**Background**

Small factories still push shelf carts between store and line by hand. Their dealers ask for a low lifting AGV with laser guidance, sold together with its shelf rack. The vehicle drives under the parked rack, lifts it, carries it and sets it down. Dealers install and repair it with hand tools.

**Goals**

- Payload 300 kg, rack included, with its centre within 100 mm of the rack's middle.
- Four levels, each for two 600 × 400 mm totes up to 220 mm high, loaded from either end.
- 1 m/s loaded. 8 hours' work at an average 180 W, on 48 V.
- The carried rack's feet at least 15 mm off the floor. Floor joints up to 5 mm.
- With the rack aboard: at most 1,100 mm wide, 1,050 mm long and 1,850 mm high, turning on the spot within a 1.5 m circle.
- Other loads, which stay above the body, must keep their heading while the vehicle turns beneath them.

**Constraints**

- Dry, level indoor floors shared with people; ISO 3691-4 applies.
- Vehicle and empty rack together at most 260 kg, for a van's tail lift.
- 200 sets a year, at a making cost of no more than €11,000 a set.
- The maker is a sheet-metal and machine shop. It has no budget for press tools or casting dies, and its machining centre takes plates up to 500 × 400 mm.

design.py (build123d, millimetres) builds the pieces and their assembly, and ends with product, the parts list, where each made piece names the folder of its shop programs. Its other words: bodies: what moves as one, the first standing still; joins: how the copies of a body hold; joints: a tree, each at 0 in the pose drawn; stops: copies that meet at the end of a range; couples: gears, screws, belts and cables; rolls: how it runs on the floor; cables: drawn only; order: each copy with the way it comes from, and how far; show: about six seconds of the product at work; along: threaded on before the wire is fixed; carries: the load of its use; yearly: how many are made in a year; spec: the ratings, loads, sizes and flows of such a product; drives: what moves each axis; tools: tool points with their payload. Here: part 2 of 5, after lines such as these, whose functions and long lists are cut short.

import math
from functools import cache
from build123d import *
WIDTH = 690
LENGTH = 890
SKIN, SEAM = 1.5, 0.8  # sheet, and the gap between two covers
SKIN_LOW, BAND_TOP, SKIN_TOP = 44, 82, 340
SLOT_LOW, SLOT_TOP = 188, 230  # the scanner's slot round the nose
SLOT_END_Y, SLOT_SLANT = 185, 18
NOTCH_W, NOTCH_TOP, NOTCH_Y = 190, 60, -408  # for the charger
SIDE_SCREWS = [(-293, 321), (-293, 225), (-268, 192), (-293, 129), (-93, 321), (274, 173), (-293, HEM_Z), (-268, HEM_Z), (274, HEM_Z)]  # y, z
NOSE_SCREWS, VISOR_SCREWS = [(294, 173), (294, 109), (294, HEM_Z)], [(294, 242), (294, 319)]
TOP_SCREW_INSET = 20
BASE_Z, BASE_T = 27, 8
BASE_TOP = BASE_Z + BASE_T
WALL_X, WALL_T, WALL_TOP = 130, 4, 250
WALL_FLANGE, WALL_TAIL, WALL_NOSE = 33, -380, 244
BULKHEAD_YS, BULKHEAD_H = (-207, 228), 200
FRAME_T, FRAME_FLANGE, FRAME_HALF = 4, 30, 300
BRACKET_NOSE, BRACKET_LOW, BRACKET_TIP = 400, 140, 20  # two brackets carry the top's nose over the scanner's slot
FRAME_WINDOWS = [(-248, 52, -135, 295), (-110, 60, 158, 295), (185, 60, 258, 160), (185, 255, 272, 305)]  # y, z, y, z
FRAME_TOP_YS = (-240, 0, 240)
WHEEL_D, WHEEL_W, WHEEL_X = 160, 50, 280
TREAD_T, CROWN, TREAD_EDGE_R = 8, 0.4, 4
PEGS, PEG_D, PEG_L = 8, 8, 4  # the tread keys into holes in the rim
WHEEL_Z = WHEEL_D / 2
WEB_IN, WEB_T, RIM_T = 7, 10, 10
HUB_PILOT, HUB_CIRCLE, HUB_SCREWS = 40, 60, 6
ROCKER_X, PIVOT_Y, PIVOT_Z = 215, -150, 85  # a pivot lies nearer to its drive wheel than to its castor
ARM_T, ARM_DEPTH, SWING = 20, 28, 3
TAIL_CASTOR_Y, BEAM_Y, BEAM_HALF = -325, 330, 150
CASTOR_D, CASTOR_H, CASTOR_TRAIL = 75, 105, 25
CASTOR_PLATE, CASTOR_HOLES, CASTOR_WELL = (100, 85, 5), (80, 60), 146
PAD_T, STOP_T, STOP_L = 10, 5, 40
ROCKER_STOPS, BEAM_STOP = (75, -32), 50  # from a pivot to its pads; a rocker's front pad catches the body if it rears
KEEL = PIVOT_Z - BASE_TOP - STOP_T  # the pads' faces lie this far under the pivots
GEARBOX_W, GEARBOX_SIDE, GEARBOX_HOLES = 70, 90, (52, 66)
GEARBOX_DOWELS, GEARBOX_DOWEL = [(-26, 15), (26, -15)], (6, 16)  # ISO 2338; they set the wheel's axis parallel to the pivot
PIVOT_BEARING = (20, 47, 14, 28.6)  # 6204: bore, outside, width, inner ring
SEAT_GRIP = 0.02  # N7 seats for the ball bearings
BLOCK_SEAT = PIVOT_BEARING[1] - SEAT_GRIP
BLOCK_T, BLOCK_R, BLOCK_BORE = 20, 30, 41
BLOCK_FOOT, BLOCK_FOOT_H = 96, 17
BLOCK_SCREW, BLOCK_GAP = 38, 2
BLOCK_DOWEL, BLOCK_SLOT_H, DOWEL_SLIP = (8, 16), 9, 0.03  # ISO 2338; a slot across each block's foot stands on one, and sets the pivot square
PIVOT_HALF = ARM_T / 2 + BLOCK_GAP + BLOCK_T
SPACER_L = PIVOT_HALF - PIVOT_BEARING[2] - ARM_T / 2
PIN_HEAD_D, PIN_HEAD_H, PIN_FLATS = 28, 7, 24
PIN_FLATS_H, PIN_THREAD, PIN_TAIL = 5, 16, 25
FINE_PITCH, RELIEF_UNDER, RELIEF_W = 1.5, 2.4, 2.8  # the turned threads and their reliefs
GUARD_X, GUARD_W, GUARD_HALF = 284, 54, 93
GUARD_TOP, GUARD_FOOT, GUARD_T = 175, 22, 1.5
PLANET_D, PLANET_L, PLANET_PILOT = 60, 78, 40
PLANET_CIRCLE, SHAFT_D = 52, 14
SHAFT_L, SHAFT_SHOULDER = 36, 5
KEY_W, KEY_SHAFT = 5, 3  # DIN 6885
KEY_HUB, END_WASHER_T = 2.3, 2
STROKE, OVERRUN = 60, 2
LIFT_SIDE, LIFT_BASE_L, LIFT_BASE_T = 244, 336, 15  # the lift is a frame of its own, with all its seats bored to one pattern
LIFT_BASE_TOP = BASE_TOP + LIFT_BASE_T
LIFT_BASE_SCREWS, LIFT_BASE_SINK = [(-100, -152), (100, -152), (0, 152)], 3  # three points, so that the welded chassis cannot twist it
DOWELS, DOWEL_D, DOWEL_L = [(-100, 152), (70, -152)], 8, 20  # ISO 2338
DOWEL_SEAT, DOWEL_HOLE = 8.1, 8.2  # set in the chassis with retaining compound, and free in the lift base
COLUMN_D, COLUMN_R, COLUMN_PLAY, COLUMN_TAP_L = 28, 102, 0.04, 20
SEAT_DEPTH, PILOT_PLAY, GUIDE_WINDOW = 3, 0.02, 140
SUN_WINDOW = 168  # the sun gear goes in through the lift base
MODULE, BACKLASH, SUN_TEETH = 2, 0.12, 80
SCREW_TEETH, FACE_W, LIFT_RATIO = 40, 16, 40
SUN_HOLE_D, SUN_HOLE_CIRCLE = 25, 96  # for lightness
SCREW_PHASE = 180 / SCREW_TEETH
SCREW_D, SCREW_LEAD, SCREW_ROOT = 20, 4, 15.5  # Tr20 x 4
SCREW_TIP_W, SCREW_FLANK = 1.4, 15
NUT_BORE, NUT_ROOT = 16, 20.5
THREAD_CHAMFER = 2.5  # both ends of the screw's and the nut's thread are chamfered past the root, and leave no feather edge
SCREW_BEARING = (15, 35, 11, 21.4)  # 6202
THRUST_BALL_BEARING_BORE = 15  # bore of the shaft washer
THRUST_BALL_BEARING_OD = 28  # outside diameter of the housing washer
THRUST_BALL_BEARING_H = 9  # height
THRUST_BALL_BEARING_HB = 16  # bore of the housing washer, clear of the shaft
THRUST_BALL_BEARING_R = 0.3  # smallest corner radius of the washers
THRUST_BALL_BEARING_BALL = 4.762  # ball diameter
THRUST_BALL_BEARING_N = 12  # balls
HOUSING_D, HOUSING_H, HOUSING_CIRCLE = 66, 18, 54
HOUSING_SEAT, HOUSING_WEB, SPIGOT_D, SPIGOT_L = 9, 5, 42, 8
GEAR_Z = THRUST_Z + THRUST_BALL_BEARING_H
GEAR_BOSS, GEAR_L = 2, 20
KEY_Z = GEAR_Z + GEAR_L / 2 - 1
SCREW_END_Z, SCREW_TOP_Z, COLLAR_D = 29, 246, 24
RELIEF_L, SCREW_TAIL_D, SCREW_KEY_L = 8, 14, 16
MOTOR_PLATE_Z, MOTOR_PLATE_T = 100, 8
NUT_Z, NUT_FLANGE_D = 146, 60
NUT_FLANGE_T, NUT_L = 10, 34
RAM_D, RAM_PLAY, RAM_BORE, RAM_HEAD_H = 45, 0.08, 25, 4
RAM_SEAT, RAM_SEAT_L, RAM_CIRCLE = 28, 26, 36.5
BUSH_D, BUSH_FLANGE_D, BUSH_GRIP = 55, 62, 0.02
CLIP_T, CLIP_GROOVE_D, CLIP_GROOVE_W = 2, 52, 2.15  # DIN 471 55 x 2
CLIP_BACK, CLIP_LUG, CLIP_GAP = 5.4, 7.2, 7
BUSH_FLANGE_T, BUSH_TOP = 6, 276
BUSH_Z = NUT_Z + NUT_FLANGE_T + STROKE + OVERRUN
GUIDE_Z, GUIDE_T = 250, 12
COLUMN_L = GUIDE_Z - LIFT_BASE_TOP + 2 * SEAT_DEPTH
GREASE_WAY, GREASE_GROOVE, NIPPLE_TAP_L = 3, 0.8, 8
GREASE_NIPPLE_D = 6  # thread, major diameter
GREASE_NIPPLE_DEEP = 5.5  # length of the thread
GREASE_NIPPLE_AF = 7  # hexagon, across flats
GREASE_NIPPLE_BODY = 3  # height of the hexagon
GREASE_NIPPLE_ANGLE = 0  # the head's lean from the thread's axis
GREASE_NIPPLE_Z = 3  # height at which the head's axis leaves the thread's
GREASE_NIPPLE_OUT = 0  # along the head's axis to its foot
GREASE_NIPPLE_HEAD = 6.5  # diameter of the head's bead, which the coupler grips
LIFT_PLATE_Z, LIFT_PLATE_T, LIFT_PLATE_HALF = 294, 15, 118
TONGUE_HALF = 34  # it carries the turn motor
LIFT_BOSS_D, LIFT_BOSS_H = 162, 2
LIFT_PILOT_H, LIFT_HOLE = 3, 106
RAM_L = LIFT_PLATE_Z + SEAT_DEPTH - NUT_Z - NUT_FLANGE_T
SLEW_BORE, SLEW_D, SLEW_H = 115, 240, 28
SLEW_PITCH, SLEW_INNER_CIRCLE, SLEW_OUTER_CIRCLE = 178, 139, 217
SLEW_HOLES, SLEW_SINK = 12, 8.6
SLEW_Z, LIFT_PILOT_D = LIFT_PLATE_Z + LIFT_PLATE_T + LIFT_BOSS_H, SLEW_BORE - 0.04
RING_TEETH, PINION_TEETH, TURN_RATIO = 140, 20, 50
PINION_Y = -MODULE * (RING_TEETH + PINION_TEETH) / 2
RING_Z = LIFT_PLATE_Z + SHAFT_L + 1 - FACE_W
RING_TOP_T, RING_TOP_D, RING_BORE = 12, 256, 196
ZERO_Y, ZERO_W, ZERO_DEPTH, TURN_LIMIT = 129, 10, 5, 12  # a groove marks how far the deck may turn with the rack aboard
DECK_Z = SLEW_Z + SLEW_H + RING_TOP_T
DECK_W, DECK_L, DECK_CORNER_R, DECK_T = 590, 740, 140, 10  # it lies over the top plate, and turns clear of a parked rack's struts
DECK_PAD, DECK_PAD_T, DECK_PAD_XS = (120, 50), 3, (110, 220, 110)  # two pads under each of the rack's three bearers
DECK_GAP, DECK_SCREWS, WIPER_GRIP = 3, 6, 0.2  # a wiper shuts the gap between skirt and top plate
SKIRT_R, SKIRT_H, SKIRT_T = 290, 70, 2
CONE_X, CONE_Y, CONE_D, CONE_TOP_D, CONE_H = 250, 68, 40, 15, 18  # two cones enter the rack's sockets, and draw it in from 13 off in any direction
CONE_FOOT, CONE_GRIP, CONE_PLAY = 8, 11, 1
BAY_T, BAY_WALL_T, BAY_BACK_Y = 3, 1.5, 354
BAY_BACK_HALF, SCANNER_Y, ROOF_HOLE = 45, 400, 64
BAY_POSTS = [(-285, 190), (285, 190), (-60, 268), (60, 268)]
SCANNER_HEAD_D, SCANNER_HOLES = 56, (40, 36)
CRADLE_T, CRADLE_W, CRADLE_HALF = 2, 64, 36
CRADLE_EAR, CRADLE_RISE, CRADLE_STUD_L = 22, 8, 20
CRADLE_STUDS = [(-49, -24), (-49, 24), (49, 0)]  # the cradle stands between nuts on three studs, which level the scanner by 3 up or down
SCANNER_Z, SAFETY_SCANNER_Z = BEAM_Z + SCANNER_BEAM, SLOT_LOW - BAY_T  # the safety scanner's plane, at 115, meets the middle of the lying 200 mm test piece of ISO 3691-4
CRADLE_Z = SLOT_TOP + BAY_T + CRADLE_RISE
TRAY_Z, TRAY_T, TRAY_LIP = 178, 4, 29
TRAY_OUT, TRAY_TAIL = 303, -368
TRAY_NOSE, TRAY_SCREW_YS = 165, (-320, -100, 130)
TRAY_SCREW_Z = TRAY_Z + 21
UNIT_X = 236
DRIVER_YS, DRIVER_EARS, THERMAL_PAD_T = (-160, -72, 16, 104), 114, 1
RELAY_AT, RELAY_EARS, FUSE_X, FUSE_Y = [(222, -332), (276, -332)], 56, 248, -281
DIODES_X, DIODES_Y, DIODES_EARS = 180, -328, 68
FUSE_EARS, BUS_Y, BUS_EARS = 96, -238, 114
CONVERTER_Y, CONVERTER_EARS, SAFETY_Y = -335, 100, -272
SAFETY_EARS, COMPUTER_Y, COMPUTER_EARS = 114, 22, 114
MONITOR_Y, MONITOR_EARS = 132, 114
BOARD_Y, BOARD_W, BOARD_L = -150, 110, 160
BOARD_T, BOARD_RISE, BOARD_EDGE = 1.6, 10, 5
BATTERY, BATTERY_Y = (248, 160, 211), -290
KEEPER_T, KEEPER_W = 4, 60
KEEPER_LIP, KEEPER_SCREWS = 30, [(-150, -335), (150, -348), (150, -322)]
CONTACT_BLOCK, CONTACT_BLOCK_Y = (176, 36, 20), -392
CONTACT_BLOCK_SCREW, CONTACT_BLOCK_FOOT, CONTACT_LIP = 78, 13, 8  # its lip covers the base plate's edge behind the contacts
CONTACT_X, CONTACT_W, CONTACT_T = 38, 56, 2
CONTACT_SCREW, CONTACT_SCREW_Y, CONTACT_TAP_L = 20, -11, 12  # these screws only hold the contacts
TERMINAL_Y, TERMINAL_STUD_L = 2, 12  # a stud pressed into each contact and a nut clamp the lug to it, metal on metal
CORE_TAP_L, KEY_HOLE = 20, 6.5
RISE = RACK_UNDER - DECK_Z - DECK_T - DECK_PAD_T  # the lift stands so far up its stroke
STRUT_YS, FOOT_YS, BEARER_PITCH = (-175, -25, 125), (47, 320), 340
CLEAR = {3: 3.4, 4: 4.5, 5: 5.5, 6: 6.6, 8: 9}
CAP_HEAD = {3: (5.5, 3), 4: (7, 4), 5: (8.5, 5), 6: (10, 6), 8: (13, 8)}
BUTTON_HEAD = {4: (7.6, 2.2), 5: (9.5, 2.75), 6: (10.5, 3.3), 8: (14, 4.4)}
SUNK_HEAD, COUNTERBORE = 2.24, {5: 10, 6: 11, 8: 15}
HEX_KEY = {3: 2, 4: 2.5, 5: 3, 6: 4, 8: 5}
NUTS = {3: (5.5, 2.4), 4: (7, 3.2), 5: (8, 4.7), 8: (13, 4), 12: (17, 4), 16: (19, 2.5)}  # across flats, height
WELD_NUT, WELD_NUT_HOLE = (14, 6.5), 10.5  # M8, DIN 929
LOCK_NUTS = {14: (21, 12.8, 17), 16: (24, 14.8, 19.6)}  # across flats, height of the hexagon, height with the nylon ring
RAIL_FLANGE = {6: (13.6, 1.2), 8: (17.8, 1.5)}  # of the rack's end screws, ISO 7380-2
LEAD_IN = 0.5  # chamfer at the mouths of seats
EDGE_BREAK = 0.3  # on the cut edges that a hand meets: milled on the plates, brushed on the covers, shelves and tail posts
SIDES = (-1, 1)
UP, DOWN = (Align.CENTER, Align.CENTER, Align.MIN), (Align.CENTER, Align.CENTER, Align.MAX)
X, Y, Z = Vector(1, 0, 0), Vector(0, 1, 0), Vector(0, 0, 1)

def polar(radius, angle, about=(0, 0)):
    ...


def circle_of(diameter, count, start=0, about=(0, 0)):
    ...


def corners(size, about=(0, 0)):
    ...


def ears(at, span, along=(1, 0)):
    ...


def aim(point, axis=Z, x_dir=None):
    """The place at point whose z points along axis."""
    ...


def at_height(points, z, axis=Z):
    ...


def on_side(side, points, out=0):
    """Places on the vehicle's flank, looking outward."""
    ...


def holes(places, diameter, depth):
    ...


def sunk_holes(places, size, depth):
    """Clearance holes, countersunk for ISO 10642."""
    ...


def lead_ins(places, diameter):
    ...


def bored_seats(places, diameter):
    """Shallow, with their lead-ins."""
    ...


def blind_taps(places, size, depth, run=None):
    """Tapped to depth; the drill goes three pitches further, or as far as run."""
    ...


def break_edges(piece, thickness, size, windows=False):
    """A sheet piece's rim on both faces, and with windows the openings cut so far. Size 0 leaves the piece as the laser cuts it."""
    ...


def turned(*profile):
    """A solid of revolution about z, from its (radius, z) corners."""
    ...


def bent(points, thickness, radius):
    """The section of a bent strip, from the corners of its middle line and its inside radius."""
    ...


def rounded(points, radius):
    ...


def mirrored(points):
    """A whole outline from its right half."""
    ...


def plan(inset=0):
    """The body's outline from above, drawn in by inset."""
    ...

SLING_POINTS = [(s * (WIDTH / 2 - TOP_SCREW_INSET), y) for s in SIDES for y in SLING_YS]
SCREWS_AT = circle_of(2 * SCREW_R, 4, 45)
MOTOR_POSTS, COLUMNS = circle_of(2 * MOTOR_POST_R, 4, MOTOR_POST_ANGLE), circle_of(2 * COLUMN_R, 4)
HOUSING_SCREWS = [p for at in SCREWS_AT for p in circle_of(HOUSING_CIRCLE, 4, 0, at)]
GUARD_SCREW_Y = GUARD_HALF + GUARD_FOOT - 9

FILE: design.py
def make_nose_bracket():
    """It is lapped on a wall, butts on the front bulkhead, and reaches round the deck's skirt and over the scanner's bay."""
    root, heel, neck = BULKHEAD_YS[1] + WALL_T / 2, WALL_NOSE + WALL_T, SKIRT_R - 22
    with BuildPart() as bracket:
        with BuildSketch():
            Polygon((root, BRACKET_LOW), (heel, BRACKET_LOW), (heel, SLOT_LOW + 12), (BRACKET_NOSE, SKIN_TOP - BRACKET_TIP), (BRACKET_NOSE, SKIN_TOP),
                    (neck, SKIN_TOP), (neck, DECK_Z - SKIRT_H - 8), (root, BASE_TOP + BULKHEAD_H), align=None)
        extrude(amount=WALL_T / 2, both=True)
    return bracket.part


def side_frame(side):
    x, z = WIDTH / 2 - SKIN - FRAME_T / 2, SKIN_TOP - FRAME_T / 2
    with BuildPart() as frame:
        extrude(Plane.XZ * bent([(x, BASE_TOP), (x, z), (WIDTH / 2 - SKIN - FRAME_FLANGE, z)], FRAME_T, FRAME_T), FRAME_HALF, both=True)
        with BuildSketch(Plane.YZ):
            for y0, z0, y1, z1 in [*FRAME_WINDOWS, (SLOT_END_Y - 4, SLOT_LOW - 1, LENGTH, SLOT_TOP + 1)]:
                with Locations(((y0 + y1) / 2, (z0 + z1) / 2)):
                    RectangleRounded(y1 - y0, z1 - z0, 4 if y1 == LENGTH else 15)
        extrude(amount=WIDTH, mode=Mode.SUBTRACT)
        holes(on_side(1, SIDE_SCREWS + NOSE_SCREWS + VISOR_SCREWS), 4, SKIN + FRAME_T)
        holes(at_height([(WIDTH / 2 - TOP_SCREW_INSET, y) for y in FRAME_TOP_YS], z), 4, FRAME_T)
        holes(at_height(SLING_POINTS[2:], z), WELD_NUT_HOLE, FRAME_T)
        if side < 0:
            mirror(about=Plane.YZ, mode=Mode.REPLACE)
    return frame.part


def make_left_frame():
    return side_frame(-1)


def make_right_frame():
    return side_frame(1)


# Running gear

GEARBOX_TOP = WHEEL_Z + GEARBOX_SIDE / 2


def keel(reach):
    """A point of an arm's underside: a shallow V whose flanks land flat on the stop pads."""
    return reach, abs(reach) * math.tan(math.radians(SWING)) - KEEL / math.cos(math.radians(SWING))


def make_rocker_arm():
    """Its origin is the pivot; the wheel lies toward +x."""
    wheel, castor = -PIVOT_Y, TAIL_CASTOR_Y - PIVOT_Y
    over_wheel, over_castor = GEARBOX_TOP + PAD_T - PIVOT_Z, CASTOR_H + PAD_T - PIVOT_Z
    with BuildPart() as arm:
        with BuildSketch() as outline:
            Polygon(keel(ROCKER_STOPS[1] - STOP_L / 2), keel(0), keel(wheel - 55), (wheel - 55, over_wheel), (wheel + 36, over_wheel), (wheel + 36, over_wheel + ARM_DEPTH), (wheel - 75, over_wheel + ARM_DEPTH),
                    (20, 36), (-30, 36), (castor + 55, over_castor + ARM_DEPTH), (castor - 34, over_castor + ARM_DEPTH), (castor - 34, over_castor), (castor + 52, over_castor), align=None)
            fillet([v for v in outline.vertices() if v.Y > 0 and (v.Y not in (over_wheel, over_castor) or v.X in (wheel - 55, castor + 52))], 8)
            add(rounded([(40, -20), (wheel - 78, -18), (wheel - 78, over_wheel), (40, 18)], 10), mode=Mode.SUBTRACT)
            Circle(PIVOT_BEARING[0] / 2, mode=Mode.SUBTRACT)
        extrude(amount=ARM_T / 2, both=True)
    return arm.part


def make_front_beam():
    over_castor = CASTOR_H + PAD_T - PIVOT_Z
    with BuildPart() as beam:
        with BuildSketch() as outline:
            Polygon(keel(0), *mirrored([keel(BEAM_STOP + STOP_L / 2), (BEAM_HALF - 58, over_castor), (BEAM_HALF + 42, over_castor), (BEAM_HALF + 42, over_castor + ARM_DEPTH), (BEAM_HALF - 55, over_castor + ARM_DEPTH), (30, 36)]), align=None)
            fillet([v for v in outline.vertices() if v.Y > 0 and (v.Y != over_castor or abs(v.X) < BEAM_HALF)], 8)
            Circle(PIVOT_BEARING[0] / 2, mode=Mode.SUBTRACT)
        extrude(amount=ARM_T / 2, both=True)
    return beam.part


def welded_pad(size, pattern, hole):
    with BuildPart() as pad:
        with BuildSketch():
            RectangleRounded(*size, 6)
        extrude(amount=PAD_T)
        holes(at_height(corners(pattern), PAD_T), hole, PAD_T)
    return pad.part


def make_gearbox_pad():
    with BuildPart() as pad:
        add(welded_pad((GEARBOX_W + 4, GEARBOX_SIDE), GEARBOX_HOLES, CLEAR[8]))
        holes(at_height(GEARBOX_DOWELS, PAD_T), GEARBOX_DOWEL[0], PAD_T)
    return pad.part


def make_castor_pad():
    return welded_pad(CASTOR_PLATE[:2], CASTOR_HOLES, 8)


def make_bearing_block():
    """The bearing goes in from z = 0; the foot lies toward -y."""
    floor = BASE_TOP - PIVOT_Z
    with BuildPart() as block:
        with BuildSketch() as outline:
            Circle(BLOCK_R)
            Polygon(*mirrored([(BLOCK_FOOT / 2, floor), (BLOCK_FOOT / 2, floor + BLOCK_FOOT_H), (BLOCK_R, floor + BLOCK_FOOT_H), (BLOCK_R, 0)]), align=None)
            with Locations((0, floor)):
                Rectangle(BLOCK_DOWEL[0] + DOWEL_SLIP, 2 * BLOCK_SLOT_H, mode=Mode.SUBTRACT)
        extrude(amount=-BLOCK_T)
        add(turned((0, 0), (BLOCK_SEAT / 2 + 0.5, 0), (BLOCK_SEAT / 2, -0.5), (BLOCK_SEAT / 2, -PIVOT_BEARING[2]), (BLOCK_BORE / 2, -PIVOT_BEARING[2]), (BLOCK_BORE / 2, -BLOCK_T), (0, -BLOCK_T)), mode=Mode.SUBTRACT)
        holes([aim((s * BLOCK_SCREW, floor, -BLOCK_T / 2), Y) for s in SIDES], CLEAR[8], BLOCK_FOOT_H)
    return block.part


PIN_SHOULDER = PIVOT_HALF - 3
PIN_PROFILE = [(0, -PIVOT_HALF - PIN_HEAD_H), (PIN_HEAD_D / 2 - 0.5, -PIVOT_HALF - PIN_HEAD_H), (PIN_HEAD_D / 2, -PIVOT_HALF - PIN_HEAD_H + 0.5), (PIN_HEAD_D / 2, -PIVOT_HALF),
               (PIVOT_BEARING[0] / 2 - 0.01, -PIVOT_HALF), (PIVOT_BEARING[0] / 2 - 0.01, PIN_SHOULDER - 1), (PIVOT_BEARING[0] / 2 - 1, PIN_SHOULDER), ((PIN_THREAD - RELIEF_UNDER) / 2, PIN_SHOULDER),
               ((PIN_THREAD - RELIEF_UNDER) / 2, PIN_SHOULDER + RELIEF_W), (PIN_THREAD / 2, PIN_SHOULDER + RELIEF_W), (PIN_THREAD / 2, PIVOT_HALF + PIN_TAIL - 1), (PIN_THREAD / 2 - 1, PIVOT_HALF + PIN_TAIL), (0, PIVOT_HALF + PIN_TAIL)]


def make_pivot_pin():
    with BuildPart() as pin:
        add(turned(*PIN_PROFILE))
        with Locations(*[(s * (PIN_FLATS / 2 + 5), 0, PIN_FLATS_H - PIN_HEAD_H - PIVOT_HALF) for s in SIDES]):
            Box(10, PIN_HEAD_D, PIN_HEAD_H, align=DOWN, mode=Mode.SUBTRACT)  # spanner flats
    return pin.part


def sleeve_profile(bore, outside, length, edge=LEAD_IN):
    r, R = bore / 2, outside / 2
    return [(r + edge, 0), (R - edge, 0), (R, edge), (R, length - edge), (R - edge, length), (r + edge, length), (r, length - edge), (r, edge)]


SPACER_PROFILE = sleeve_profile(PIVOT_BEARING[0] + 0.2, PIN_HEAD_D, SPACER_L, 0.3)


def make_pivot_spacer():
    return turned(*SPACER_PROFILE)


def make_stop_pad():
    with BuildPart() as pad:
        with BuildSketch():
            RectangleRounded(STOP_L, ARM_T, 3)
        extrude(amount=STOP_T)
    return pad.part


CORE_R, WEB_OUT = WHEEL_D / 2 - TREAD_T, WEB_IN + WEB_T
RIM_R = CORE_R - RIM_T
CORE_PROFILE = [(HUB_PILOT / 2 + 0.5, WEB_IN), (RIM_R - WEB_IN, WEB_IN), (RIM_R, 0), (CORE_R, 0), (CORE_R, WHEEL_W), (RIM_R + 2, WHEEL_W), (RIM_R - 2, WEB_OUT + 4), (RIM_R - 6, WEB_OUT),
                (HUB_PILOT / 2, WEB_OUT), (HUB_PILOT / 2, WEB_IN + 0.5)]
PEG_HOLES = [aim((x, y, WHEEL_W / 2), Vector(x, y).normalized(), Z) for x, y in circle_of(2 * CORE_R, PEGS, 180 / PEGS)]


def pegs(mode):
    with Locations(*PEG_HOLES):
        add(turned((0, 1), (PEG_D / 2, 1), (PEG_D / 2, -PEG_L), (0, -PEG_L - 0.3 * PEG_D)), mode=mode)


def make_wheel_core():
    """z = 0 is its inboard side."""
    with BuildPart() as core:
        add(turned(*CORE_PROFILE))
        holes(at_height(circle_of(HUB_CIRCLE, HUB_SCREWS), WEB_OUT), CLEAR[8], WEB_T)
        pegs(Mode.SUBTRACT)
    return core.part


def make_tread():
    with BuildPart() as tread:
        add(turned((CORE_R, 0), (WHEEL_D / 2 - CROWN, 0), (WHEEL_D / 2, WHEEL_W / 2), (WHEEL_D / 2 - CROWN, WHEEL_W), (CORE_R, WHEEL_W)))
        fillet(tread.edges().filter_by(GeomType.CIRCLE).group_by(SortBy.RADIUS)[1], TREAD_EDGE_R)
        pegs(Mode.ADD)
    return tread.part


def make_wheel_guard():
    top = GUARD_TOP - BASE_TOP - GUARD_T / 2
    with BuildPart() as guard:
        extrude(Plane.YZ * bent(mirrored([(GUARD_HALF + GUARD_FOOT, GUARD_T / 2), (GUARD_HALF, GUARD_T / 2), (GUARD_HALF, top - 45), (GUARD_HALF - 45, top)]), GUARD_T, 2), GUARD_W / 2, both=True)
        holes(at_height([(0, s * GUARD_SCREW_Y) for s in SIDES], 0), CLEAR[5], GUARD_T)
    return guard.part


# Lift and turntable

@cache
def gear_outline(teeth):
    """Involute teeth, 20 degrees, with one tooth on +x."""
    pitch = MODULE * teeth / 2
    base, tip, root = pitch * math.cos(math.radians(20)), pitch + MODULE, pitch - 1.25 * MODULE

    def half_tooth(r):
        roll = [math.tan(a) - a for a in (math.radians(20), math.acos(min(base / r, 1)))]
        return math.degrees((math.pi * MODULE / 2 - BACKLASH) / (2 * pitch) + roll[0] - roll[1])

    start = max(base, root)
    edges = []
    for k in range(teeth):
        at = lambda r, way, tooth=k: polar(r, 360 * tooth / teeth + way * half_tooth(r))
        for way in SIDES:
            edges.append(Edge.make_three_point_arc(at(start, way), at(pitch, way), at(tip, way)))
            if start > root:
                edges.append(Edge.make_line(at(root, way), at(start, way)))
        edges += [Edge.make_line(at(tip, -1), at(tip, 1)), Edge.make_line(at(root, 1), at(root, -1, k + 1))]
    return Face(Wire(edges))


def tip_radius(teeth):
    return MODULE * (teeth + 2) / 2


def cut_teeth(teeth, low):
    extrude(Pos(0, 0, low - 1) * (Face(Wire.make_circle(tip_radius(teeth) + 5)) - gear_outline(teeth)), FACE_W + 2, dir=Z, mode=Mode.SUBTRACT)


def gear_blank(teeth, bore, boss, length, hub):
    """The teeth start boss above the hub's lower face."""
    r, tip, top = bore / 2, tip_radius(teeth), boss + FACE_W
    lower = [(r + 0.5, 0), (hub / 2, 0), (hub / 2, boss), (tip, boss)] if boss else [(r + 0.5, 0), (tip, 0)]
    return [*lower, (tip, top), (hub / 2, top), (hub / 2, length), (r + 0.5, length), (r, length - 0.5), (r, 0.5)]


def keyed_gear(teeth, bore, boss, length, hub):
    """The keyway lies toward +x."""
    with BuildPart() as gear:
        add(turned(*gear_blank(teeth, bore, boss, length, hub)))
        cut_teeth(teeth, boss)
        Box(bore / 2 + KEY_HUB, KEY_W, length, align=(Align.MIN, Align.CENTER, Align.MIN), mode=Mode.SUBTRACT)
    return gear.part


HUB_L = SHAFT_L - SHAFT_SHOULDER + 1  # a little longer than the gearbox's shaft, so that the end screw clamps it
SUN_Z = MOTOR_PLATE_Z + MOTOR_PLATE_T - SHAFT_SHOULDER - HUB_L
SCREW_GEAR = (SCREW_TEETH, SCREW_BEARING[0], GEAR_BOSS, GEAR_L, THRUST_BALL_BEARING_OD - 1)
SUN_GEAR = (SUN_TEETH, SHAFT_D, GEAR_Z + GEAR_BOSS - SUN_Z, HUB_L, 30)
TURN_PINION = (PINION_TEETH, SHAFT_D, 0, HUB_L, 28)
SUN_HOLES = circle_of(SUN_HOLE_CIRCLE, 8)


def make_screw_gear():
    return keyed_gear(*SCREW_GEAR)


def make_sun_gear():
    with BuildPart() as gear:
        add(keyed_gear(*SUN_GEAR))
        holes(at_height(SUN_HOLES, 0), SUN_HOLE_D, HUB_L)
    return gear.part


def make_turn_pinion():
    return keyed_gear(*TURN_PINION)


def cut_helix(root, crest, first, turns):
    """A right-hand trapezoidal groove from radius crest to radius root; its middle crosses +x at z = first."""
    wide = SCREW_TIP_W / 2 + abs(crest - root) * math.tan(math.radians(SCREW_FLANK))
    with BuildPart() as one_turn:
        with BuildSketch(Plane.XZ):
            Polygon((root, -SCREW_TIP_W / 2), (crest, -wide), (crest, wide), (root, SCREW_TIP_W / 2), align=None)
        sweep(path=Edge.make_helix(SCREW_LEAD, SCREW_LEAD, root), is_frenet=True)
    for k in range(turns):
        add(Pos(0, 0, first + k * SCREW_LEAD) * one_turn.part, mode=Mode.SUBTRACT, clean=False)


COLLAR_Z, COLLAR_TOP = GEAR_Z + GEAR_L, NUT_Z - OVERRUN
JOURNAL_Z = LIFT_BASE_TOP + HOUSING_SEAT - SCREW_BEARING[2]  # the lock nut bears here, and is set until both bearings run without play
SCREW_SHOULDER, THREAD_Z, RELIEF_D = JOURNAL_Z + 3, COLLAR_TOP + RELIEF_L, SCREW_ROOT - 0.4
SCREW_PROFILE = [(0, SCREW_END_Z), (SCREW_TAIL_D / 2 - 1, SCREW_END_Z), (SCREW_TAIL_D / 2, SCREW_END_Z + 1), (SCREW_TAIL_D / 2, SCREW_SHOULDER - RELIEF_W),
                 ((SCREW_TAIL_D - RELIEF_UNDER) / 2, SCREW_SHOULDER - RELIEF_W), ((SCREW_TAIL_D - RELIEF_UNDER) / 2, SCREW_SHOULDER),
                 (SCREW_BEARING[0] / 2 - 0.5, SCREW_SHOULDER), (SCREW_BEARING[0] / 2, SCREW_SHOULDER + 0.5), (SCREW_BEARING[0] / 2, COLLAR_Z), (COLLAR_D / 2, COLLAR_Z), (COLLAR_D / 2, COLLAR_TOP),
                 (RELIEF_D / 2, COLLAR_TOP), (RELIEF_D / 2, THREAD_Z), (SCREW_D / 2, THREAD_Z + THREAD_CHAMFER),
                 (SCREW_D / 2, SCREW_TOP_Z - THREAD_CHAMFER), (SCREW_D / 2 - THREAD_CHAMFER, SCREW_TOP_Z), (0, SCREW_TOP_Z)]
GROOVE_Z = THREAD_Z - SCREW_LEAD
NUT_GROOVE_Z = (GROOVE_Z - SCREW_LEAD * SCREW_PHASE / 360 + SCREW_LEAD / 2 - NUT_Z - RISE) % SCREW_LEAD - 2 * SCREW_LEAD


def make_lift_screw():
    """z = 0 is the floor."""
    with BuildPart() as screw:
        add(turned(*SCREW_PROFILE))
        with BuildSketch(Plane.YZ.offset(SCREW_BEARING[0] / 2 - KEY_SHAFT)), Locations((0, KEY_Z)):
            SlotOverall(SCREW_KEY_L, KEY_W, rotation=90)
        extrude(amount=KEY_W, mode=Mode.SUBTRACT)
        cut_helix(SCREW_ROOT / 2, SCREW_D / 2 + 0.2, GROOVE_Z, math.ceil((SCREW_TOP_Z - GROOVE_Z) / SCREW_LEAD) + 1)
    return screw.part

NUT_PROFILE = [(NUT_BORE / 2 + THREAD_CHAMFER, 0), (NUT_FLANGE_D / 2 - 0.5, 0), (NUT_FLANGE_D / 2, 0.5), (NUT_FLANGE_D / 2, NUT_FLANGE_T), (RAM_SEAT / 2 - 0.025, NUT_FLANGE_T), (RAM_SEAT / 2 - 0.025, NUT_L - 1),
               (RAM_SEAT / 2 - 1, NUT_L), (NUT_BORE / 2 + THREAD_CHAMFER, NUT_L), (NUT_BORE / 2, NUT_L - THREAD_CHAMFER), (NUT_BORE / 2, THREAD_CHAMFER)]
RAM_SCREWS = circle_of(RAM_CIRCLE, 3, 90)


def make_lift_nut():
    with BuildPart() as nut:
        add(turned(*NUT_PROFILE))
        cut_helix(NUT_ROOT / 2, NUT_BORE / 2 - 0.2, NUT_GROOVE_Z, math.ceil((NUT_L - NUT_GROOVE_Z) / SCREW_LEAD) + 1)
        holes(at_height(RAM_SCREWS, 0), CLEAR[5], NUT_FLANGE_T)
    return nut.part


def ram_profile(shank, head):
    r, R = shank / 2, head / 2
    return [*sleeve_profile(RAM_SEAT, shank, RAM_L)[:3], *([(r, RAM_L - RAM_HEAD_H), (R, RAM_L - RAM_HEAD_H)] if R > r else []), (R, RAM_L - LEAD_IN), (R - LEAD_IN, RAM_L),
            (RAM_BORE / 2, RAM_L), (RAM_BORE / 2, RAM_SEAT_L), (RAM_SEAT / 2, RAM_SEAT_L), (RAM_SEAT / 2, LEAD_IN)]


RAM_TAPS, RAM_TAP_L = at_height(RAM_SCREWS, RAM_L) + at_height(RAM_SCREWS, 0, -Z), 12


def make_ram():
    """Its head is the pilot that centres it in the lift plate."""
    with BuildPart() as ram:
        add(turned(*ram_profile(RAM_D - RAM_PLAY, RAM_D - PILOT_PLAY)))
        blind_taps(RAM_TAPS, 5, RAM_TAP_L)
    return ram.part


BUSH_L, BUSH_NECK = BUSH_TOP - BUSH_Z, GUIDE_Z - BUSH_Z
BUSH_GREASE = [BUSH_NECK + (GUIDE_T + s * GREASE_WAY) / 2 for s in SIDES]
BUSH_CROSS_HOLE = aim((BUSH_D / 2 - GREASE_GROOVE, 0, BUSH_NECK + GUIDE_T / 2), X)
BUSH_R, BUSH_GROOVE = (BUSH_D + BUSH_GRIP) / 2, (BUSH_NECK + GUIDE_T, BUSH_NECK + GUIDE_T + CLIP_GROOVE_W)
BUSH_PROFILE = [(RAM_D / 2 + 1, 0), (BUSH_D / 2, 0), (BUSH_D / 2, BUSH_NECK - BUSH_FLANGE_T), (BUSH_FLANGE_D / 2, BUSH_NECK - BUSH_FLANGE_T), (BUSH_FLANGE_D / 2, BUSH_NECK), (BUSH_R, BUSH_NECK),
                (BUSH_R, BUSH_GROOVE[0]), (CLIP_GROOVE_D / 2, BUSH_GROOVE[0]), (CLIP_GROOVE_D / 2, BUSH_GROOVE[1]), (BUSH_R, BUSH_GROOVE[1]),
                (BUSH_R, BUSH_L - 1), (BUSH_D / 2 - 0.5, BUSH_L), (RAM_D / 2 + 1, BUSH_L), (RAM_D / 2, BUSH_L - 1), (RAM_D / 2, 1)]


def make_guide_bush():
    """A light press locates it; its flange and a circlip hold it. Its lower end is the lift's upper stop."""
    with BuildPart() as bush:
        add(turned(*BUSH_PROFILE))
        add(ring(BUSH_D - 2 * GREASE_GROOVE, BUSH_FLANGE_D, *BUSH_GREASE), mode=Mode.SUBTRACT)
        add(ring(RAM_D - 1, RAM_D + 2 * GREASE_GROOVE, *BUSH_GREASE), mode=Mode.SUBTRACT)
        holes([BUSH_CROSS_HOLE], GREASE_WAY - 0.5, (BUSH_D - RAM_D) / 2)
    return bush.part


SEAT_R, POCKET_R = (SCREW_BEARING[1] - SEAT_GRIP) / 2, THRUST_BALL_BEARING_OD / 2 + 0.5
SPIGOT_R = (SPIGOT_D - PILOT_PLAY) / 2
HOUSING_PROFILE = [(SEAT_R + 0.5, -SPIGOT_L), (SPIGOT_R - 0.5, -SPIGOT_L), (SPIGOT_R, 0.5 - SPIGOT_L), (SPIGOT_R, 0), (HOUSING_D / 2 - 0.5, 0), (HOUSING_D / 2, 0.5), (HOUSING_D / 2, HOUSING_H - 1),
                   (HOUSING_D / 2 - 1, HOUSING_H), (POCKET_R, HOUSING_H), (POCKET_R, HOUSING_SEAT + HOUSING_WEB), (9, HOUSING_SEAT + HOUSING_WEB), (9, HOUSING_SEAT + 1), (14.5, HOUSING_SEAT + 1),
                   (14.5, HOUSING_SEAT), (SEAT_R, HOUSING_SEAT), (SEAT_R, 0.5 - SPIGOT_L)]


def make_screw_housing():
    """z = 0 is the face that stands on the lift base."""
    with BuildPart() as housing:
        add(turned(*HOUSING_PROFILE))
        holes(at_height(circle_of(HOUSING_CIRCLE, 4), 0), CLEAR[5], HOUSING_H)
    return housing.part


def make_lift_base():
    with BuildPart() as base:
        with BuildSketch():
            RectangleRounded(LIFT_SIDE, LIFT_BASE_L, 12)
            Circle(SUN_WINDOW / 2, mode=Mode.SUBTRACT)
        extrude(amount=LIFT_BASE_T)
        for points, diameter in ((SCREWS_AT, SPIGOT_D), (HOUSING_SCREWS, 5), (MOTOR_POSTS, 6), (DOWELS, DOWEL_HOLE)):
            holes(at_height(points, 0), diameter, LIFT_BASE_T)
        lead_ins(at_height(SCREWS_AT, LIFT_BASE_T), SPIGOT_D)
        bored_seats(at_height(COLUMNS, LIFT_BASE_T), COLUMN_D)
        sunk_holes(at_height(COLUMNS, 0, -Z), 8, LIFT_BASE_T)
        with Locations(*at_height(LIFT_BASE_SCREWS, LIFT_BASE_T)):
            CounterBoreHole(CLEAR[8] / 2, COUNTERBORE[8] / 2, LIFT_BASE_SINK, LIFT_BASE_T)
    return base.part


COLUMN_PROFILE = [(0, 0), *sleeve_profile(0, COLUMN_D - COLUMN_PLAY, COLUMN_L)[1:5], (0, COLUMN_L)]
COLUMN_TAPS = [aim((0, 0, COLUMN_L)), aim((0, 0, 0), -Z)]


def make_guide_column():
    """It stands in the lift base's seat, passes through the motor plate, and enters the guide plate's seat."""
    with BuildPart() as column:
        add(turned(*COLUMN_PROFILE))
        blind_taps(COLUMN_TAPS, 8, COLUMN_TAP_L)
    return column.part


PLANET_SCREWS = circle_of(PLANET_CIRCLE, 4, 45)


def make_motor_plate():
    with BuildPart() as plate:
        with BuildSketch():
            RectangleRounded(LIFT_SIDE, LIFT_SIDE, 30)
            Circle(PLANET_PILOT / 2, mode=Mode.SUBTRACT)
        extrude(amount=MOTOR_PLATE_T)
        lead_ins([aim((0, 0, MOTOR_PLATE_T))], PLANET_PILOT)
        for points, diameter in ((SCREWS_AT, COLLAR_D + 2), (COLUMNS, COLUMN_D), (PLANET_SCREWS, CLEAR[5]), (MOTOR_POSTS, CLEAR[6])):
            holes(at_height(points, 0), diameter, MOTOR_PLATE_T)
    return plate.part


BUSH_NIPPLES = [aim((x, math.copysign(LIFT_SIDE / 2, y), GUIDE_T / 2), math.copysign(1, y) * Y) for x, y in SCREWS_AT]
BUSH_WALL = LIFT_SIDE / 2 - SCREWS_AT[0][1] - BUSH_D / 2


def make_guide_plate():
    with BuildPart() as plate:
        with BuildSketch():
            RectangleRounded(LIFT_SIDE, LIFT_SIDE, 12)
            Circle(GUIDE_WINDOW / 2, mode=Mode.SUBTRACT)
        extrude(amount=GUIDE_T)
        holes(at_height(SCREWS_AT, 0), BUSH_D, GUIDE_T)
        lead_ins(at_height(SCREWS_AT, 0, -Z), BUSH_D)
        bored_seats(at_height(COLUMNS, 0, -Z), COLUMN_D)
        holes(at_height(COLUMNS, 0), CLEAR[8], GUIDE_T)
        holes(BUSH_NIPPLES, 6, BUSH_WALL + 1)
    return plate.part


ALL_RAM_SCREWS = [(x + u, y + v) for x, y in SCREWS_AT for u, v in RAM_SCREWS]
RAM_GREASE_Z, RAM_GREASE_L = 8, LIFT_PLATE_HALF - SCREWS_AT[0][0] + 2  # grease goes in over each ram's bore, and down to its screw
RAM_NIPPLES = [aim((math.copysign(LIFT_PLATE_HALF, x), y, RAM_GREASE_Z), math.copysign(1, x) * X) for x, y in SCREWS_AT]
TURN_SCREWS = [(x, y + PINION_Y) for x, y in PLANET_SCREWS]
SLEW_INNER_SCREWS, SLEW_OUTER_SCREWS = circle_of(SLEW_INNER_CIRCLE, SLEW_HOLES), circle_of(SLEW_OUTER_CIRCLE, SLEW_HOLES)
DECK_SCREWS_AT = circle_of(SLEW_OUTER_CIRCLE, DECK_SCREWS, 180 / SLEW_HOLES)


def lift_plate_outline():
    return rounded(mirrored([(TONGUE_HALF, PINION_Y - 38), (TONGUE_HALF, -LIFT_PLATE_HALF), (LIFT_PLATE_HALF, -LIFT_PLATE_HALF), (LIFT_PLATE_HALF, LIFT_PLATE_HALF), (45, LIFT_PLATE_HALF), (18, ZERO_Y + 14)]), 15)


def make_lift_plate():
    with BuildPart() as plate:
        extrude(lift_plate_outline(), LIFT_PLATE_T, dir=Z)
        Cylinder(LIFT_BOSS_D / 2, LIFT_PLATE_T + LIFT_BOSS_H, align=UP)  # seat of the bearing's inner ring
        Cylinder(LIFT_PILOT_D / 2, LIFT_PLATE_T + LIFT_BOSS_H + LIFT_PILOT_H, align=UP)
        for points, diameter in (([(0, 0)], LIFT_HOLE), ([(0, PINION_Y)], PLANET_PILOT), (SLEW_INNER_SCREWS, 8), (TURN_SCREWS, CLEAR[5]), ([(0, ZERO_Y)], CLEAR[8])):
            holes(at_height(points, 0), diameter, 2 * LIFT_PLATE_T)
        with Locations(*at_height(ALL_RAM_SCREWS, LIFT_PLATE_T)):
            CounterBoreHole(CLEAR[5] / 2, COUNTERBORE[5] / 2, CAP_HEAD[5][1], LIFT_PLATE_T)
        bored_seats(at_height(SCREWS_AT, 0, -Z), RAM_D)
        blind_taps(RAM_NIPPLES, 6, NIPPLE_TAP_L, RAM_GREASE_L)
        holes(at_height(SCREWS_AT, 0), GREASE_WAY, RAM_GREASE_Z)
    return plate.part


RING_SEAT = SLEW_Z + SLEW_H - RING_Z
RING_H = RING_SEAT + RING_TOP_T
RING_PROFILE = [(SLEW_D / 2 + 1, 0), (tip_radius(RING_TEETH), 0), (tip_radius(RING_TEETH), FACE_W), (RING_TOP_D / 2, FACE_W), (RING_TOP_D / 2, RING_H - 1), (RING_TOP_D / 2 - 1, RING_H),
                (RING_BORE / 2, RING_H), (RING_BORE / 2, RING_SEAT), (SLEW_D / 2, RING_SEAT), (SLEW_D / 2, 1)]


ZERO_SWEEP = TURN_LIMIT - math.degrees(ZERO_W / 2 / ZERO_Y)


def make_ring_gear():
    with BuildPart() as ring:
        add(turned(*RING_PROFILE))
        cut_teeth(RING_TEETH, 0)
        holes(at_height(SLEW_OUTER_SCREWS + DECK_SCREWS_AT, RING_H), 8, RING_TOP_T)
        with BuildSketch():  # the zero switch sees this groove; zero lies midway between its ends
            SlotArc(Edge.make_circle(ZERO_Y, start_angle=90 - ZERO_SWEEP, end_angle=90 + ZERO_SWEEP), ZERO_W)
        extrude(amount=ZERO_DEPTH, dir=Z, mode=Mode.SUBTRACT)
    return ring.part


CONES_AT = ears((0, CONE_Y), 2 * CONE_X)
DECK_PADS = [(s * x, k * BEARER_PITCH) for k, x in zip((-1, 0, 1), DECK_PAD_XS) for s in SIDES]
CONE_PROFILE = [(CLEAR[6] / 2, 0), (CONE_D / 2, 0), (CONE_D / 2, CONE_FOOT), (CONE_TOP_D / 2, CONE_H), (COUNTERBORE[6] / 2, CONE_H), (COUNTERBORE[6] / 2, CONE_GRIP), (CLEAR[6] / 2, CONE_GRIP)]


def make_centring_cone():
    return turned(*CONE_PROFILE)


def make_deck():
    with BuildPart() as deck:
        with BuildSketch():
            RectangleRounded(DECK_W, DECK_L, DECK_CORNER_R)
        extrude(amount=DECK_T)
        sunk_holes(at_height(DECK_SCREWS_AT, DECK_T), 8, DECK_T)
        holes(at_height(CONES_AT, 0), 6, DECK_T)
    return deck.part


def make_deck_pad():
    with BuildPart() as pad:
        with BuildSketch():
            RectangleRounded(*DECK_PAD, 8)
        extrude(amount=DECK_PAD_T)
    return pad.part


def make_deck_skirt():
    with BuildPart() as skirt:
        Cylinder(SKIRT_R, SKIRT_H, align=DOWN)
        Cylinder(SKIRT_R - SKIRT_T, SKIRT_H, align=DOWN, mode=Mode.SUBTRACT)
    return skirt.part


# Scanner bay

BAY_HALF = WIDTH / 2 - SKIN - FRAME_T - 1
BAY_WALL = [(BAY_HALF - 1, SLOT_END_Y), (BAY_BACK_HALF, BAY_BACK_Y)]
SCANNER_SCREWS, ROOF_STUDS = corners(SCANNER_HOLES, (0, SCANNER_Y)), [(-x, y + SCANNER_Y) for x, y in CRADLE_STUDS]


def bay_plate(back):
    """From the back edge to just behind the nose; its sides clear the frames."""
    with BuildSketch() as outline:
        add(plan(SKIN + 0.5))
        Polygon(*mirrored([*back, (BAY_HALF, back[-1][1]), (BAY_HALF, LENGTH)]), align=None, mode=Mode.INTERSECT)
    return outline.sketch


def make_bay_floor(edge=EDGE_BREAK):
    clear = WALL_X + WALL_T + 8
    with BuildPart() as floor:
        extrude(bay_plate([(clear, WALL_NOSE + 10), (clear + 100, SLOT_END_Y - 10)]), BAY_T, dir=Z)
        break_edges(floor, BAY_T, edge)
        holes(at_height(BAY_POSTS, 0), CLEAR[6], BAY_T)
        holes(at_height(SCANNER_SCREWS, 0), CLEAR[3], BAY_T)
    return floor.part


def make_bay_roof(edge=EDGE_BREAK):
    with BuildPart() as roof:
        extrude(bay_plate([(BAY_BACK_HALF, BAY_BACK_Y - 8), (BAY_HALF - 6, SLOT_END_Y - 6)]), BAY_T, dir=Z)
        break_edges(roof, BAY_T, edge)
        holes([aim((0, SCANNER_Y, 0))], ROOF_HOLE, BAY_T)
        holes(at_height(ROOF_STUDS, 0), 4, BAY_T)
    return roof.part


def make_bay_wall():
    with BuildPart() as wall:
        extrude(bent(mirrored(BAY_WALL), BAY_WALL_T, 2), SLOT_TOP - SLOT_LOW, dir=Z)
    return wall.part


def make_scanner_cradle():
    """z = 0 is the face that the scanner is screwed to."""
    top, half = SCANNER_Z - CRADLE_Z - CRADLE_T / 2, CRADLE_HALF
    with BuildPart() as cradle:
        extrude(Plane.XZ * bent(mirrored([(half + CRADLE_EAR, top), (half, top), (half, -CRADLE_T / 2)]), CRADLE_T, CRADLE_T), CRADLE_W / 2, both=True)
        holes(at_height(corners(SCANNER_HOLES), 0), CLEAR[3], CRADLE_T)
        holes(at_height(CRADLE_STUDS, top), CLEAR[4], CRADLE_T)
    return cradle.part


# Trays, battery keeper, charging contacts and board

DRIVER_SCREWS = [p for y in DRIVER_YS for p in ears((UNIT_X, y), DRIVER_EARS)]
POWER_SCREWS = [*[p for at in RELAY_AT for p in ears(at, RELAY_EARS, (0, 1))], *ears((FUSE_X, FUSE_Y), FUSE_EARS), *ears((UNIT_X, BUS_Y), BUS_EARS),
                *ears((DIODES_X, DIODES_Y), DIODES_EARS, (0, 1))]
CONTROL_SCREWS = [p for y, span in ((CONVERTER_Y, CONVERTER_EARS), (SAFETY_Y, SAFETY_EARS), (COMPUTER_Y, COMPUTER_EARS), (MONITOR_Y, MONITOR_EARS)) for p in ears((-UNIT_X, y), span)]
BOARD_HOLES = corners((BOARD_W - 2 * BOARD_EDGE, BOARD_L - 2 * BOARD_EDGE))
BOARD_POSTS = [(x - UNIT_X, y + BOARD_Y) for x, y in BOARD_HOLES]


def tray(side):
    x, z = WALL_X + WALL_T + TRAY_T / 2, TRAY_Z + TRAY_T / 2
    with BuildPart() as shelf:
        extrude(Plane.XZ.offset(-TRAY_TAIL) * bent([(side * x, TRAY_Z + TRAY_LIP), (side * x, z), (side * TRAY_OUT, z)], TRAY_T, TRAY_T + 1), TRAY_NOSE - TRAY_TAIL, dir=Y)
        holes([aim((side * x, y, TRAY_SCREW_Z), X) for y in TRAY_SCREW_YS], CLEAR[4], TRAY_T)
        holes(at_height(DRIVER_SCREWS + POWER_SCREWS if side > 0 else CONTROL_SCREWS, z), 4, TRAY_T)
        if side < 0:
            holes(at_height(BOARD_POSTS, z), 3, TRAY_T)
    return shelf.part


def make_control_tray():
    return tray(-1)


def make_power_tray():
    return tray(1)


def make_battery_keeper():
    """Its foam pad presses the pack down, and its lip keeps it by the bulkhead; z = 0 is the walls' top."""
    y = BATTERY_Y - BATTERY[1] / 2 - KEEPER_T / 2
    with BuildPart() as keeper:
        extrude(Plane.YZ * bent([(y, -KEEPER_LIP), (y, KEEPER_T / 2), (y + 20, KEEPER_T / 2)], KEEPER_T, KEEPER_T), 100, both=True)
        with BuildSketch(), Locations((0, y + 10 + KEEPER_W / 2)):
            RectangleRounded(2 * (WALL_X + WALL_FLANGE), KEEPER_W, 6)
        extrude(amount=KEEPER_T)
        holes(at_height(KEEPER_SCREWS, 0), CLEAR[4], KEEPER_T)
    return keeper.part


CONTACT_SCREWS = [p for s in SIDES for p in ears((s * CONTACT_X, CONTACT_SCREW_Y), 2 * CONTACT_SCREW)]
CONTACT_FACE = NOTCH_Y - CONTACT_LIP - CONTACT_BLOCK_Y


def make_contact_block():
    """z = 0 is the base plate's top, and y = 0 the line of its fixing screws."""
    with BuildPart() as block:
        with Locations((0, CONTACT_FACE, 0)):
            Box(*CONTACT_BLOCK, align=(Align.CENTER, Align.MIN, Align.MIN))
            Box(CONTACT_BLOCK[0], CONTACT_LIP, BASE_T, align=(Align.CENTER, Align.MIN, Align.MAX))
        with Locations(*[(s * CONTACT_BLOCK_SCREW, 0, CONTACT_BLOCK[2]) for s in SIDES]):
            CounterBoreHole(CLEAR[5] / 2, COUNTERBORE[5] / 2, CONTACT_BLOCK[2] - CONTACT_BLOCK_FOOT, CONTACT_BLOCK[2])
        blind_taps(at_height(CONTACT_SCREWS, CONTACT_BLOCK[2]), 4, CONTACT_TAP_L)
    return block.part


def make_charging_contact():
    """It hooks over the block's top; the charger's brush bears on its upright face."""
    y = CONTACT_FACE - CONTACT_T * 1.5
    with BuildPart() as contact:
        extrude(Plane.YZ * bent([(y, 2 - BASE_T - CONTACT_BLOCK[2]), (y, CONTACT_T / 2), (CONTACT_FACE + CONTACT_BLOCK[1] - 2, CONTACT_T / 2)], CONTACT_T, CONTACT_T), CONTACT_W / 2, both=True)
        holes(at_height(ears((0, CONTACT_SCREW_Y), 2 * CONTACT_SCREW), 0), CLEAR[4], CONTACT_T)
        holes([aim((0, TERMINAL_Y, 0))], 5, CONTACT_T)
    return contact.part


def make_io_board():
    with BuildPart() as board:
        with BuildSketch():
            Rectangle(BOARD_W, BOARD_L)
        extrude(amount=BOARD_T)
        holes(at_height(BOARD_HOLES, 0), 3.2, BOARD_T)
    return board.part


# Bought parts: fasteners and bearings

def drive_socket(size, top, depth):
    with BuildSketch(Plane.XY.offset(top)) as socket:
        RegularPolygon(size / 2, 6, major_radius=False)
    extrude(socket.sketch, -depth, mode=Mode.SUBTRACT)


def shank(size, length):
    tip = min(0.12 * size, 0.6)
    return [(0, -length), (size / 2 - tip, -length), (size / 2, tip - length)]


@cache
def make_cap_screw(size, length):
    d, h = CAP_HEAD[size]
    with BuildPart() as screw:
        add(turned(*shank(size, length), (size / 2, 0), (d / 2, 0), (d / 2, 0.9 * h), (0.45 * d, h), (0, h)))
        drive_socket({3: 2.5, 4: 3, 5: 4, 6: 5, 8: 6}[size], h, 0.55 * h)
    return screw.part


@cache
def make_button_screw(size, length):
    d, h = BUTTON_HEAD[size]
    with BuildPart() as screw:
        add(turned(*shank(size, length), (size / 2, 0), (d / 2, 0), (d / 2, 0.15 * h), (0.45 * d, 0.4 * h), (0.22 * d, h), (0, h)))
        drive_socket(HEX_KEY[size], h, 0.6 * h)
    return screw.part


def make_rail_screw(size):
    """Its flange spreads the clamping force over the slot's lips."""
    with BuildPart() as screw:
        add(make_button_screw(size, CORE_TAP_L))
        add(ring(size, RAIL_FLANGE[size][0], 0, RAIL_FLANGE[size][1]))
    return screw.part


@cache
def make_sunk_screw(size, length):
    with BuildPart() as screw:
        add(turned(*shank(size, length), (size / 2, (1 - SUNK_HEAD) * size / 2), (SUNK_HEAD * size / 2, 0), (0, 0)))
        drive_socket(HEX_KEY[size], 0, 0.44 * size)
    return screw.part


def hexagon_nut(size, flats, height):
    edge = min(0.08 * flats, height / 3)
    with BuildPart() as nut:
        with BuildSketch():
            RegularPolygon(flats / 2, 6, major_radius=False)
        extrude(amount=height)
        add(turned((size / 2, 0), (flats / 2, 0), (0.6 * flats, edge), (0.6 * flats, height - edge), (flats / 2, height), (size / 2, height)), mode=Mode.INTERSECT)
    return nut.part


@cache
def make_nut(size):
    return hexagon_nut(size, *NUTS[size])


def make_lock_nut(size):
    flats, height, top = LOCK_NUTS[size]
    with BuildPart() as nut:
        add(hexagon_nut(size, flats, height))
        add(turned((size / 2, height), (0.47 * flats, height), (0.47 * flats, (height + top) / 2), (0.4 * flats, top), (size / 2, top)))
    return nut.part


def make_weld_nut():
    """Its collar points to -z and centres it in the sheet's hole."""
    with BuildPart() as nut:
        add(hexagon_nut(8, *WELD_NUT))
        add(ring(8, WELD_NUT_HOLE - 0.1, -0.9, 0))
    return nut.part


def make_dowel(diameter, length):
    r, tip = diameter / 2, diameter / 10
    return turned((0, 0), (r - tip, 0), (r, tip), (r, length - tip), (r - tip, length), (0, length))


def make_clinch_stud(size, length):
    """Its head lies flush in the sheet's far face, at z = 0."""
    return turned((0, 0), (size / 2, 0), *[(r, -z) for r, z in reversed(shank(size, length))])


def make_grease_nipple_nipple():
    lean = math.radians(GREASE_NIPPLE_ANGLE)
    along = (math.sin(lean), 0, math.cos(lean))
    with BuildPart() as nipple:
        Cylinder(GREASE_NIPPLE_D / 2, GREASE_NIPPLE_DEEP, align=(Align.CENTER, Align.CENTER, Align.MAX))
        chamfer(nipple.edges().group_by(Axis.Z)[0], 0.6)
        with BuildSketch():
            RegularPolygon(GREASE_NIPPLE_AF / 2, 6, major_radius=False, rotation=30)  # a flat faces +x
        extrude(amount=GREASE_NIPPLE_BODY)
        with BuildSketch(Plane(origin=(0, 0, GREASE_NIPPLE_Z), x_dir=(along[2], 0, -along[0]), z_dir=(0, -1, 0))):  # half the head
            f = GREASE_NIPPLE_OUT
            Polygon((0, 0), (3, 0), (3, f), (2.45, f + 1.4), (2.45, f + 2.8), (GREASE_NIPPLE_HEAD / 2, f + 3.8), (GREASE_NIPPLE_HEAD / 2, f + 4.9), (1.6, f + 7.5), (0, f + 7.5), align=None)
        revolve(axis=Axis((0, 0, GREASE_NIPPLE_Z), along))
        with Locations(Plane(origin=(0, 0, GREASE_NIPPLE_Z), x_dir=(along[2], 0, -along[0]), z_dir=along).offset(GREASE_NIPPLE_OUT + 7.5)):
            Cylinder(1, 1, mode=Mode.SUBTRACT)
            with Locations((0, 0, -0.9)):
                Sphere(0.9)  # the ball that closes it
        with Locations((0, 0, -GREASE_NIPPLE_DEEP)):
            Cylinder(1.25, GREASE_NIPPLE_DEEP + GREASE_NIPPLE_Z, align=(Align.CENTER, Align.CENTER, Align.MIN), mode=Mode.SUBTRACT)
    return nipple.part


def make_circlip():
    """As it sits in its groove, with the gap toward -y."""
    inner, lug = CLIP_GROOVE_D / 2, 5
    with BuildPart() as clip:
        with BuildSketch():
            with Locations((0, 0.2 * CLIP_BACK)):
                Circle(inner + 0.8 * CLIP_BACK)
            Rectangle(CLIP_GAP + 2 * lug, inner + CLIP_LUG, align=(Align.CENTER, Align.MAX))
            Circle(inner, mode=Mode.SUBTRACT)
            Rectangle(CLIP_GAP, 2 * inner, align=(Align.CENTER, Align.MAX), mode=Mode.SUBTRACT)
        extrude(amount=CLIP_T)
        holes(at_height(ears((0, 3 - inner - CLIP_LUG), CLIP_GAP + lug), 0), 2.5, CLIP_T)
    return clip.part


def make_standoff(size, length, stud=0):
    """Hexagon, tapped at the top; at the foot a stud, or tapped too."""
    with BuildPart() as standoff:
        with BuildSketch():
            RegularPolygon({3: 5.5, 6: 10}[size] / 2, 6, major_radius=False)
        extrude(amount=length)
        holes(at_height([(0, 0)], length), size, 2.4 * size)
        if stud:
            Cylinder(size / 2, stud, align=DOWN)
        else:
            holes(at_height([(0, 0)], 0), size, 2.4 * size)
    return standoff.part


def ring(bore, outside, low, high):
    return turned((bore / 2, low), (outside / 2, low), (outside / 2, high), (bore / 2, high))


def make_inner_ring(bearing):
    return ring(bearing[0], bearing[3], 0, bearing[2])


def make_outer_ring(bearing):
    return ring(bearing[3] + 0.1, bearing[1], 0, bearing[2])


def thrust_ball_bearing_helper(bore, outside):
    with BuildPart() as washer:
        Cylinder(outside / 2, (THRUST_BALL_BEARING_H - 0.55 * THRUST_BALL_BEARING_BALL) / 2, align=(Align.CENTER, Align.CENTER, Align.MIN))
        Cylinder(bore / 2, THRUST_BALL_BEARING_H, mode=Mode.SUBTRACT)
        fillet(washer.edges().filter_by(GeomType.CIRCLE).group_by(Axis.Z)[0], THRUST_BALL_BEARING_R)
        with Locations((0, 0, THRUST_BALL_BEARING_H / 2 + 0.02 * THRUST_BALL_BEARING_BALL - 0.02)):
            Torus((THRUST_BALL_BEARING_BORE + THRUST_BALL_BEARING_OD) / 4, 0.52 * THRUST_BALL_BEARING_BALL, mode=Mode.SUBTRACT)  # the groove that the balls run in
    return washer.part


def make_thrust_ball_bearing_housing_washer():
    return thrust_ball_bearing_helper(THRUST_BALL_BEARING_HB, THRUST_BALL_BEARING_OD)


def make_thrust_ball_bearing_balls():
    with BuildPart() as balls:
        Cylinder((THRUST_BALL_BEARING_BORE + THRUST_BALL_BEARING_OD) / 4 + 0.58 * THRUST_BALL_BEARING_BALL, 0.35 * THRUST_BALL_BEARING_BALL)  # the cage
        Cylinder((THRUST_BALL_BEARING_BORE + THRUST_BALL_BEARING_OD) / 4 - 0.58 * THRUST_BALL_BEARING_BALL, THRUST_BALL_BEARING_H, mode=Mode.SUBTRACT)
        with PolarLocations((THRUST_BALL_BEARING_BORE + THRUST_BALL_BEARING_OD) / 4, THRUST_BALL_BEARING_N):
            Sphere(THRUST_BALL_BEARING_BALL / 2)
    return Pos(0, 0, THRUST_BALL_BEARING_H / 2) * balls.part


def make_thrust_ball_bearing_shaft_washer():
    return Location((0, 0, THRUST_BALL_BEARING_H), (180, 0, 0)) * thrust_ball_bearing_helper(THRUST_BALL_BEARING_BORE, THRUST_BALL_BEARING_OD - 0.2)


def make_key():
    with BuildPart() as key:
        with BuildSketch():
            SlotOverall(SCREW_KEY_L, KEY_W)
        extrude(amount=KEY_W)
    return key.part


def make_slew_inner_ring():
    p, mid, roller = SLEW_PITCH / 2, SLEW_H / 2, 8
    with BuildPart() as inner:  # the row of crossed rollers is drawn as one ridge
        add(turned((SLEW_BORE / 2 + 1, 0), (p - 0.25, 0), (p - 0.25, mid - roller), (p, mid - roller), (p + roller, mid), (p, mid + roller), (p - 0.25, mid + roller), (p - 0.25, SLEW_H), (SLEW_BORE / 2, SLEW_H), (SLEW_BORE / 2, 1)))
        with Locations(*at_height(SLEW_INNER_SCREWS, SLEW_H)):
            CounterBoreHole(CLEAR[8] / 2, 7, SLEW_SINK, SLEW_H)
    return inner.part


def make_slew_outer_ring():
    p, mid, roller = SLEW_PITCH / 2 + 0.25, SLEW_H / 2, 8
    with BuildPart() as outer:
        add(turned((p, 0), (SLEW_D / 2, 0), (SLEW_D / 2, SLEW_H - 1), (SLEW_D / 2 - 1, SLEW_H), (p, SLEW_H), (p, mid + roller), (p + roller, mid), (p, mid - roller)))
        with Locations(*at_height(SLEW_OUTER_SCREWS, 0, -Z)):
            CounterBoreHole(CLEAR[8] / 2, 7, SLEW_SINK, SLEW_H)
    return outer.part

# Bought parts: castors and gearmotors

def make_castor_plate():
    """z = 0 is the floor."""
    low = CASTOR_H - CASTOR_PLATE[2]
    with BuildPart() as plate:
        with BuildSketch(Plane.XY.offset(low)):
            RectangleRounded(*CASTOR_PLATE[:2], 8)
        extrude(amount=CASTOR_PLATE[2])
        add(turned((0, low), (33, low), (33, low - 8), (8, low - 8), (8, low - 16), (12, low - 16), (12, low - 19), (0, low - 19)))  # upper race and king pin
        holes(at_height(corners(CASTOR_HOLES), low), CLEAR[8], CASTOR_PLATE[2])
    return plate.part
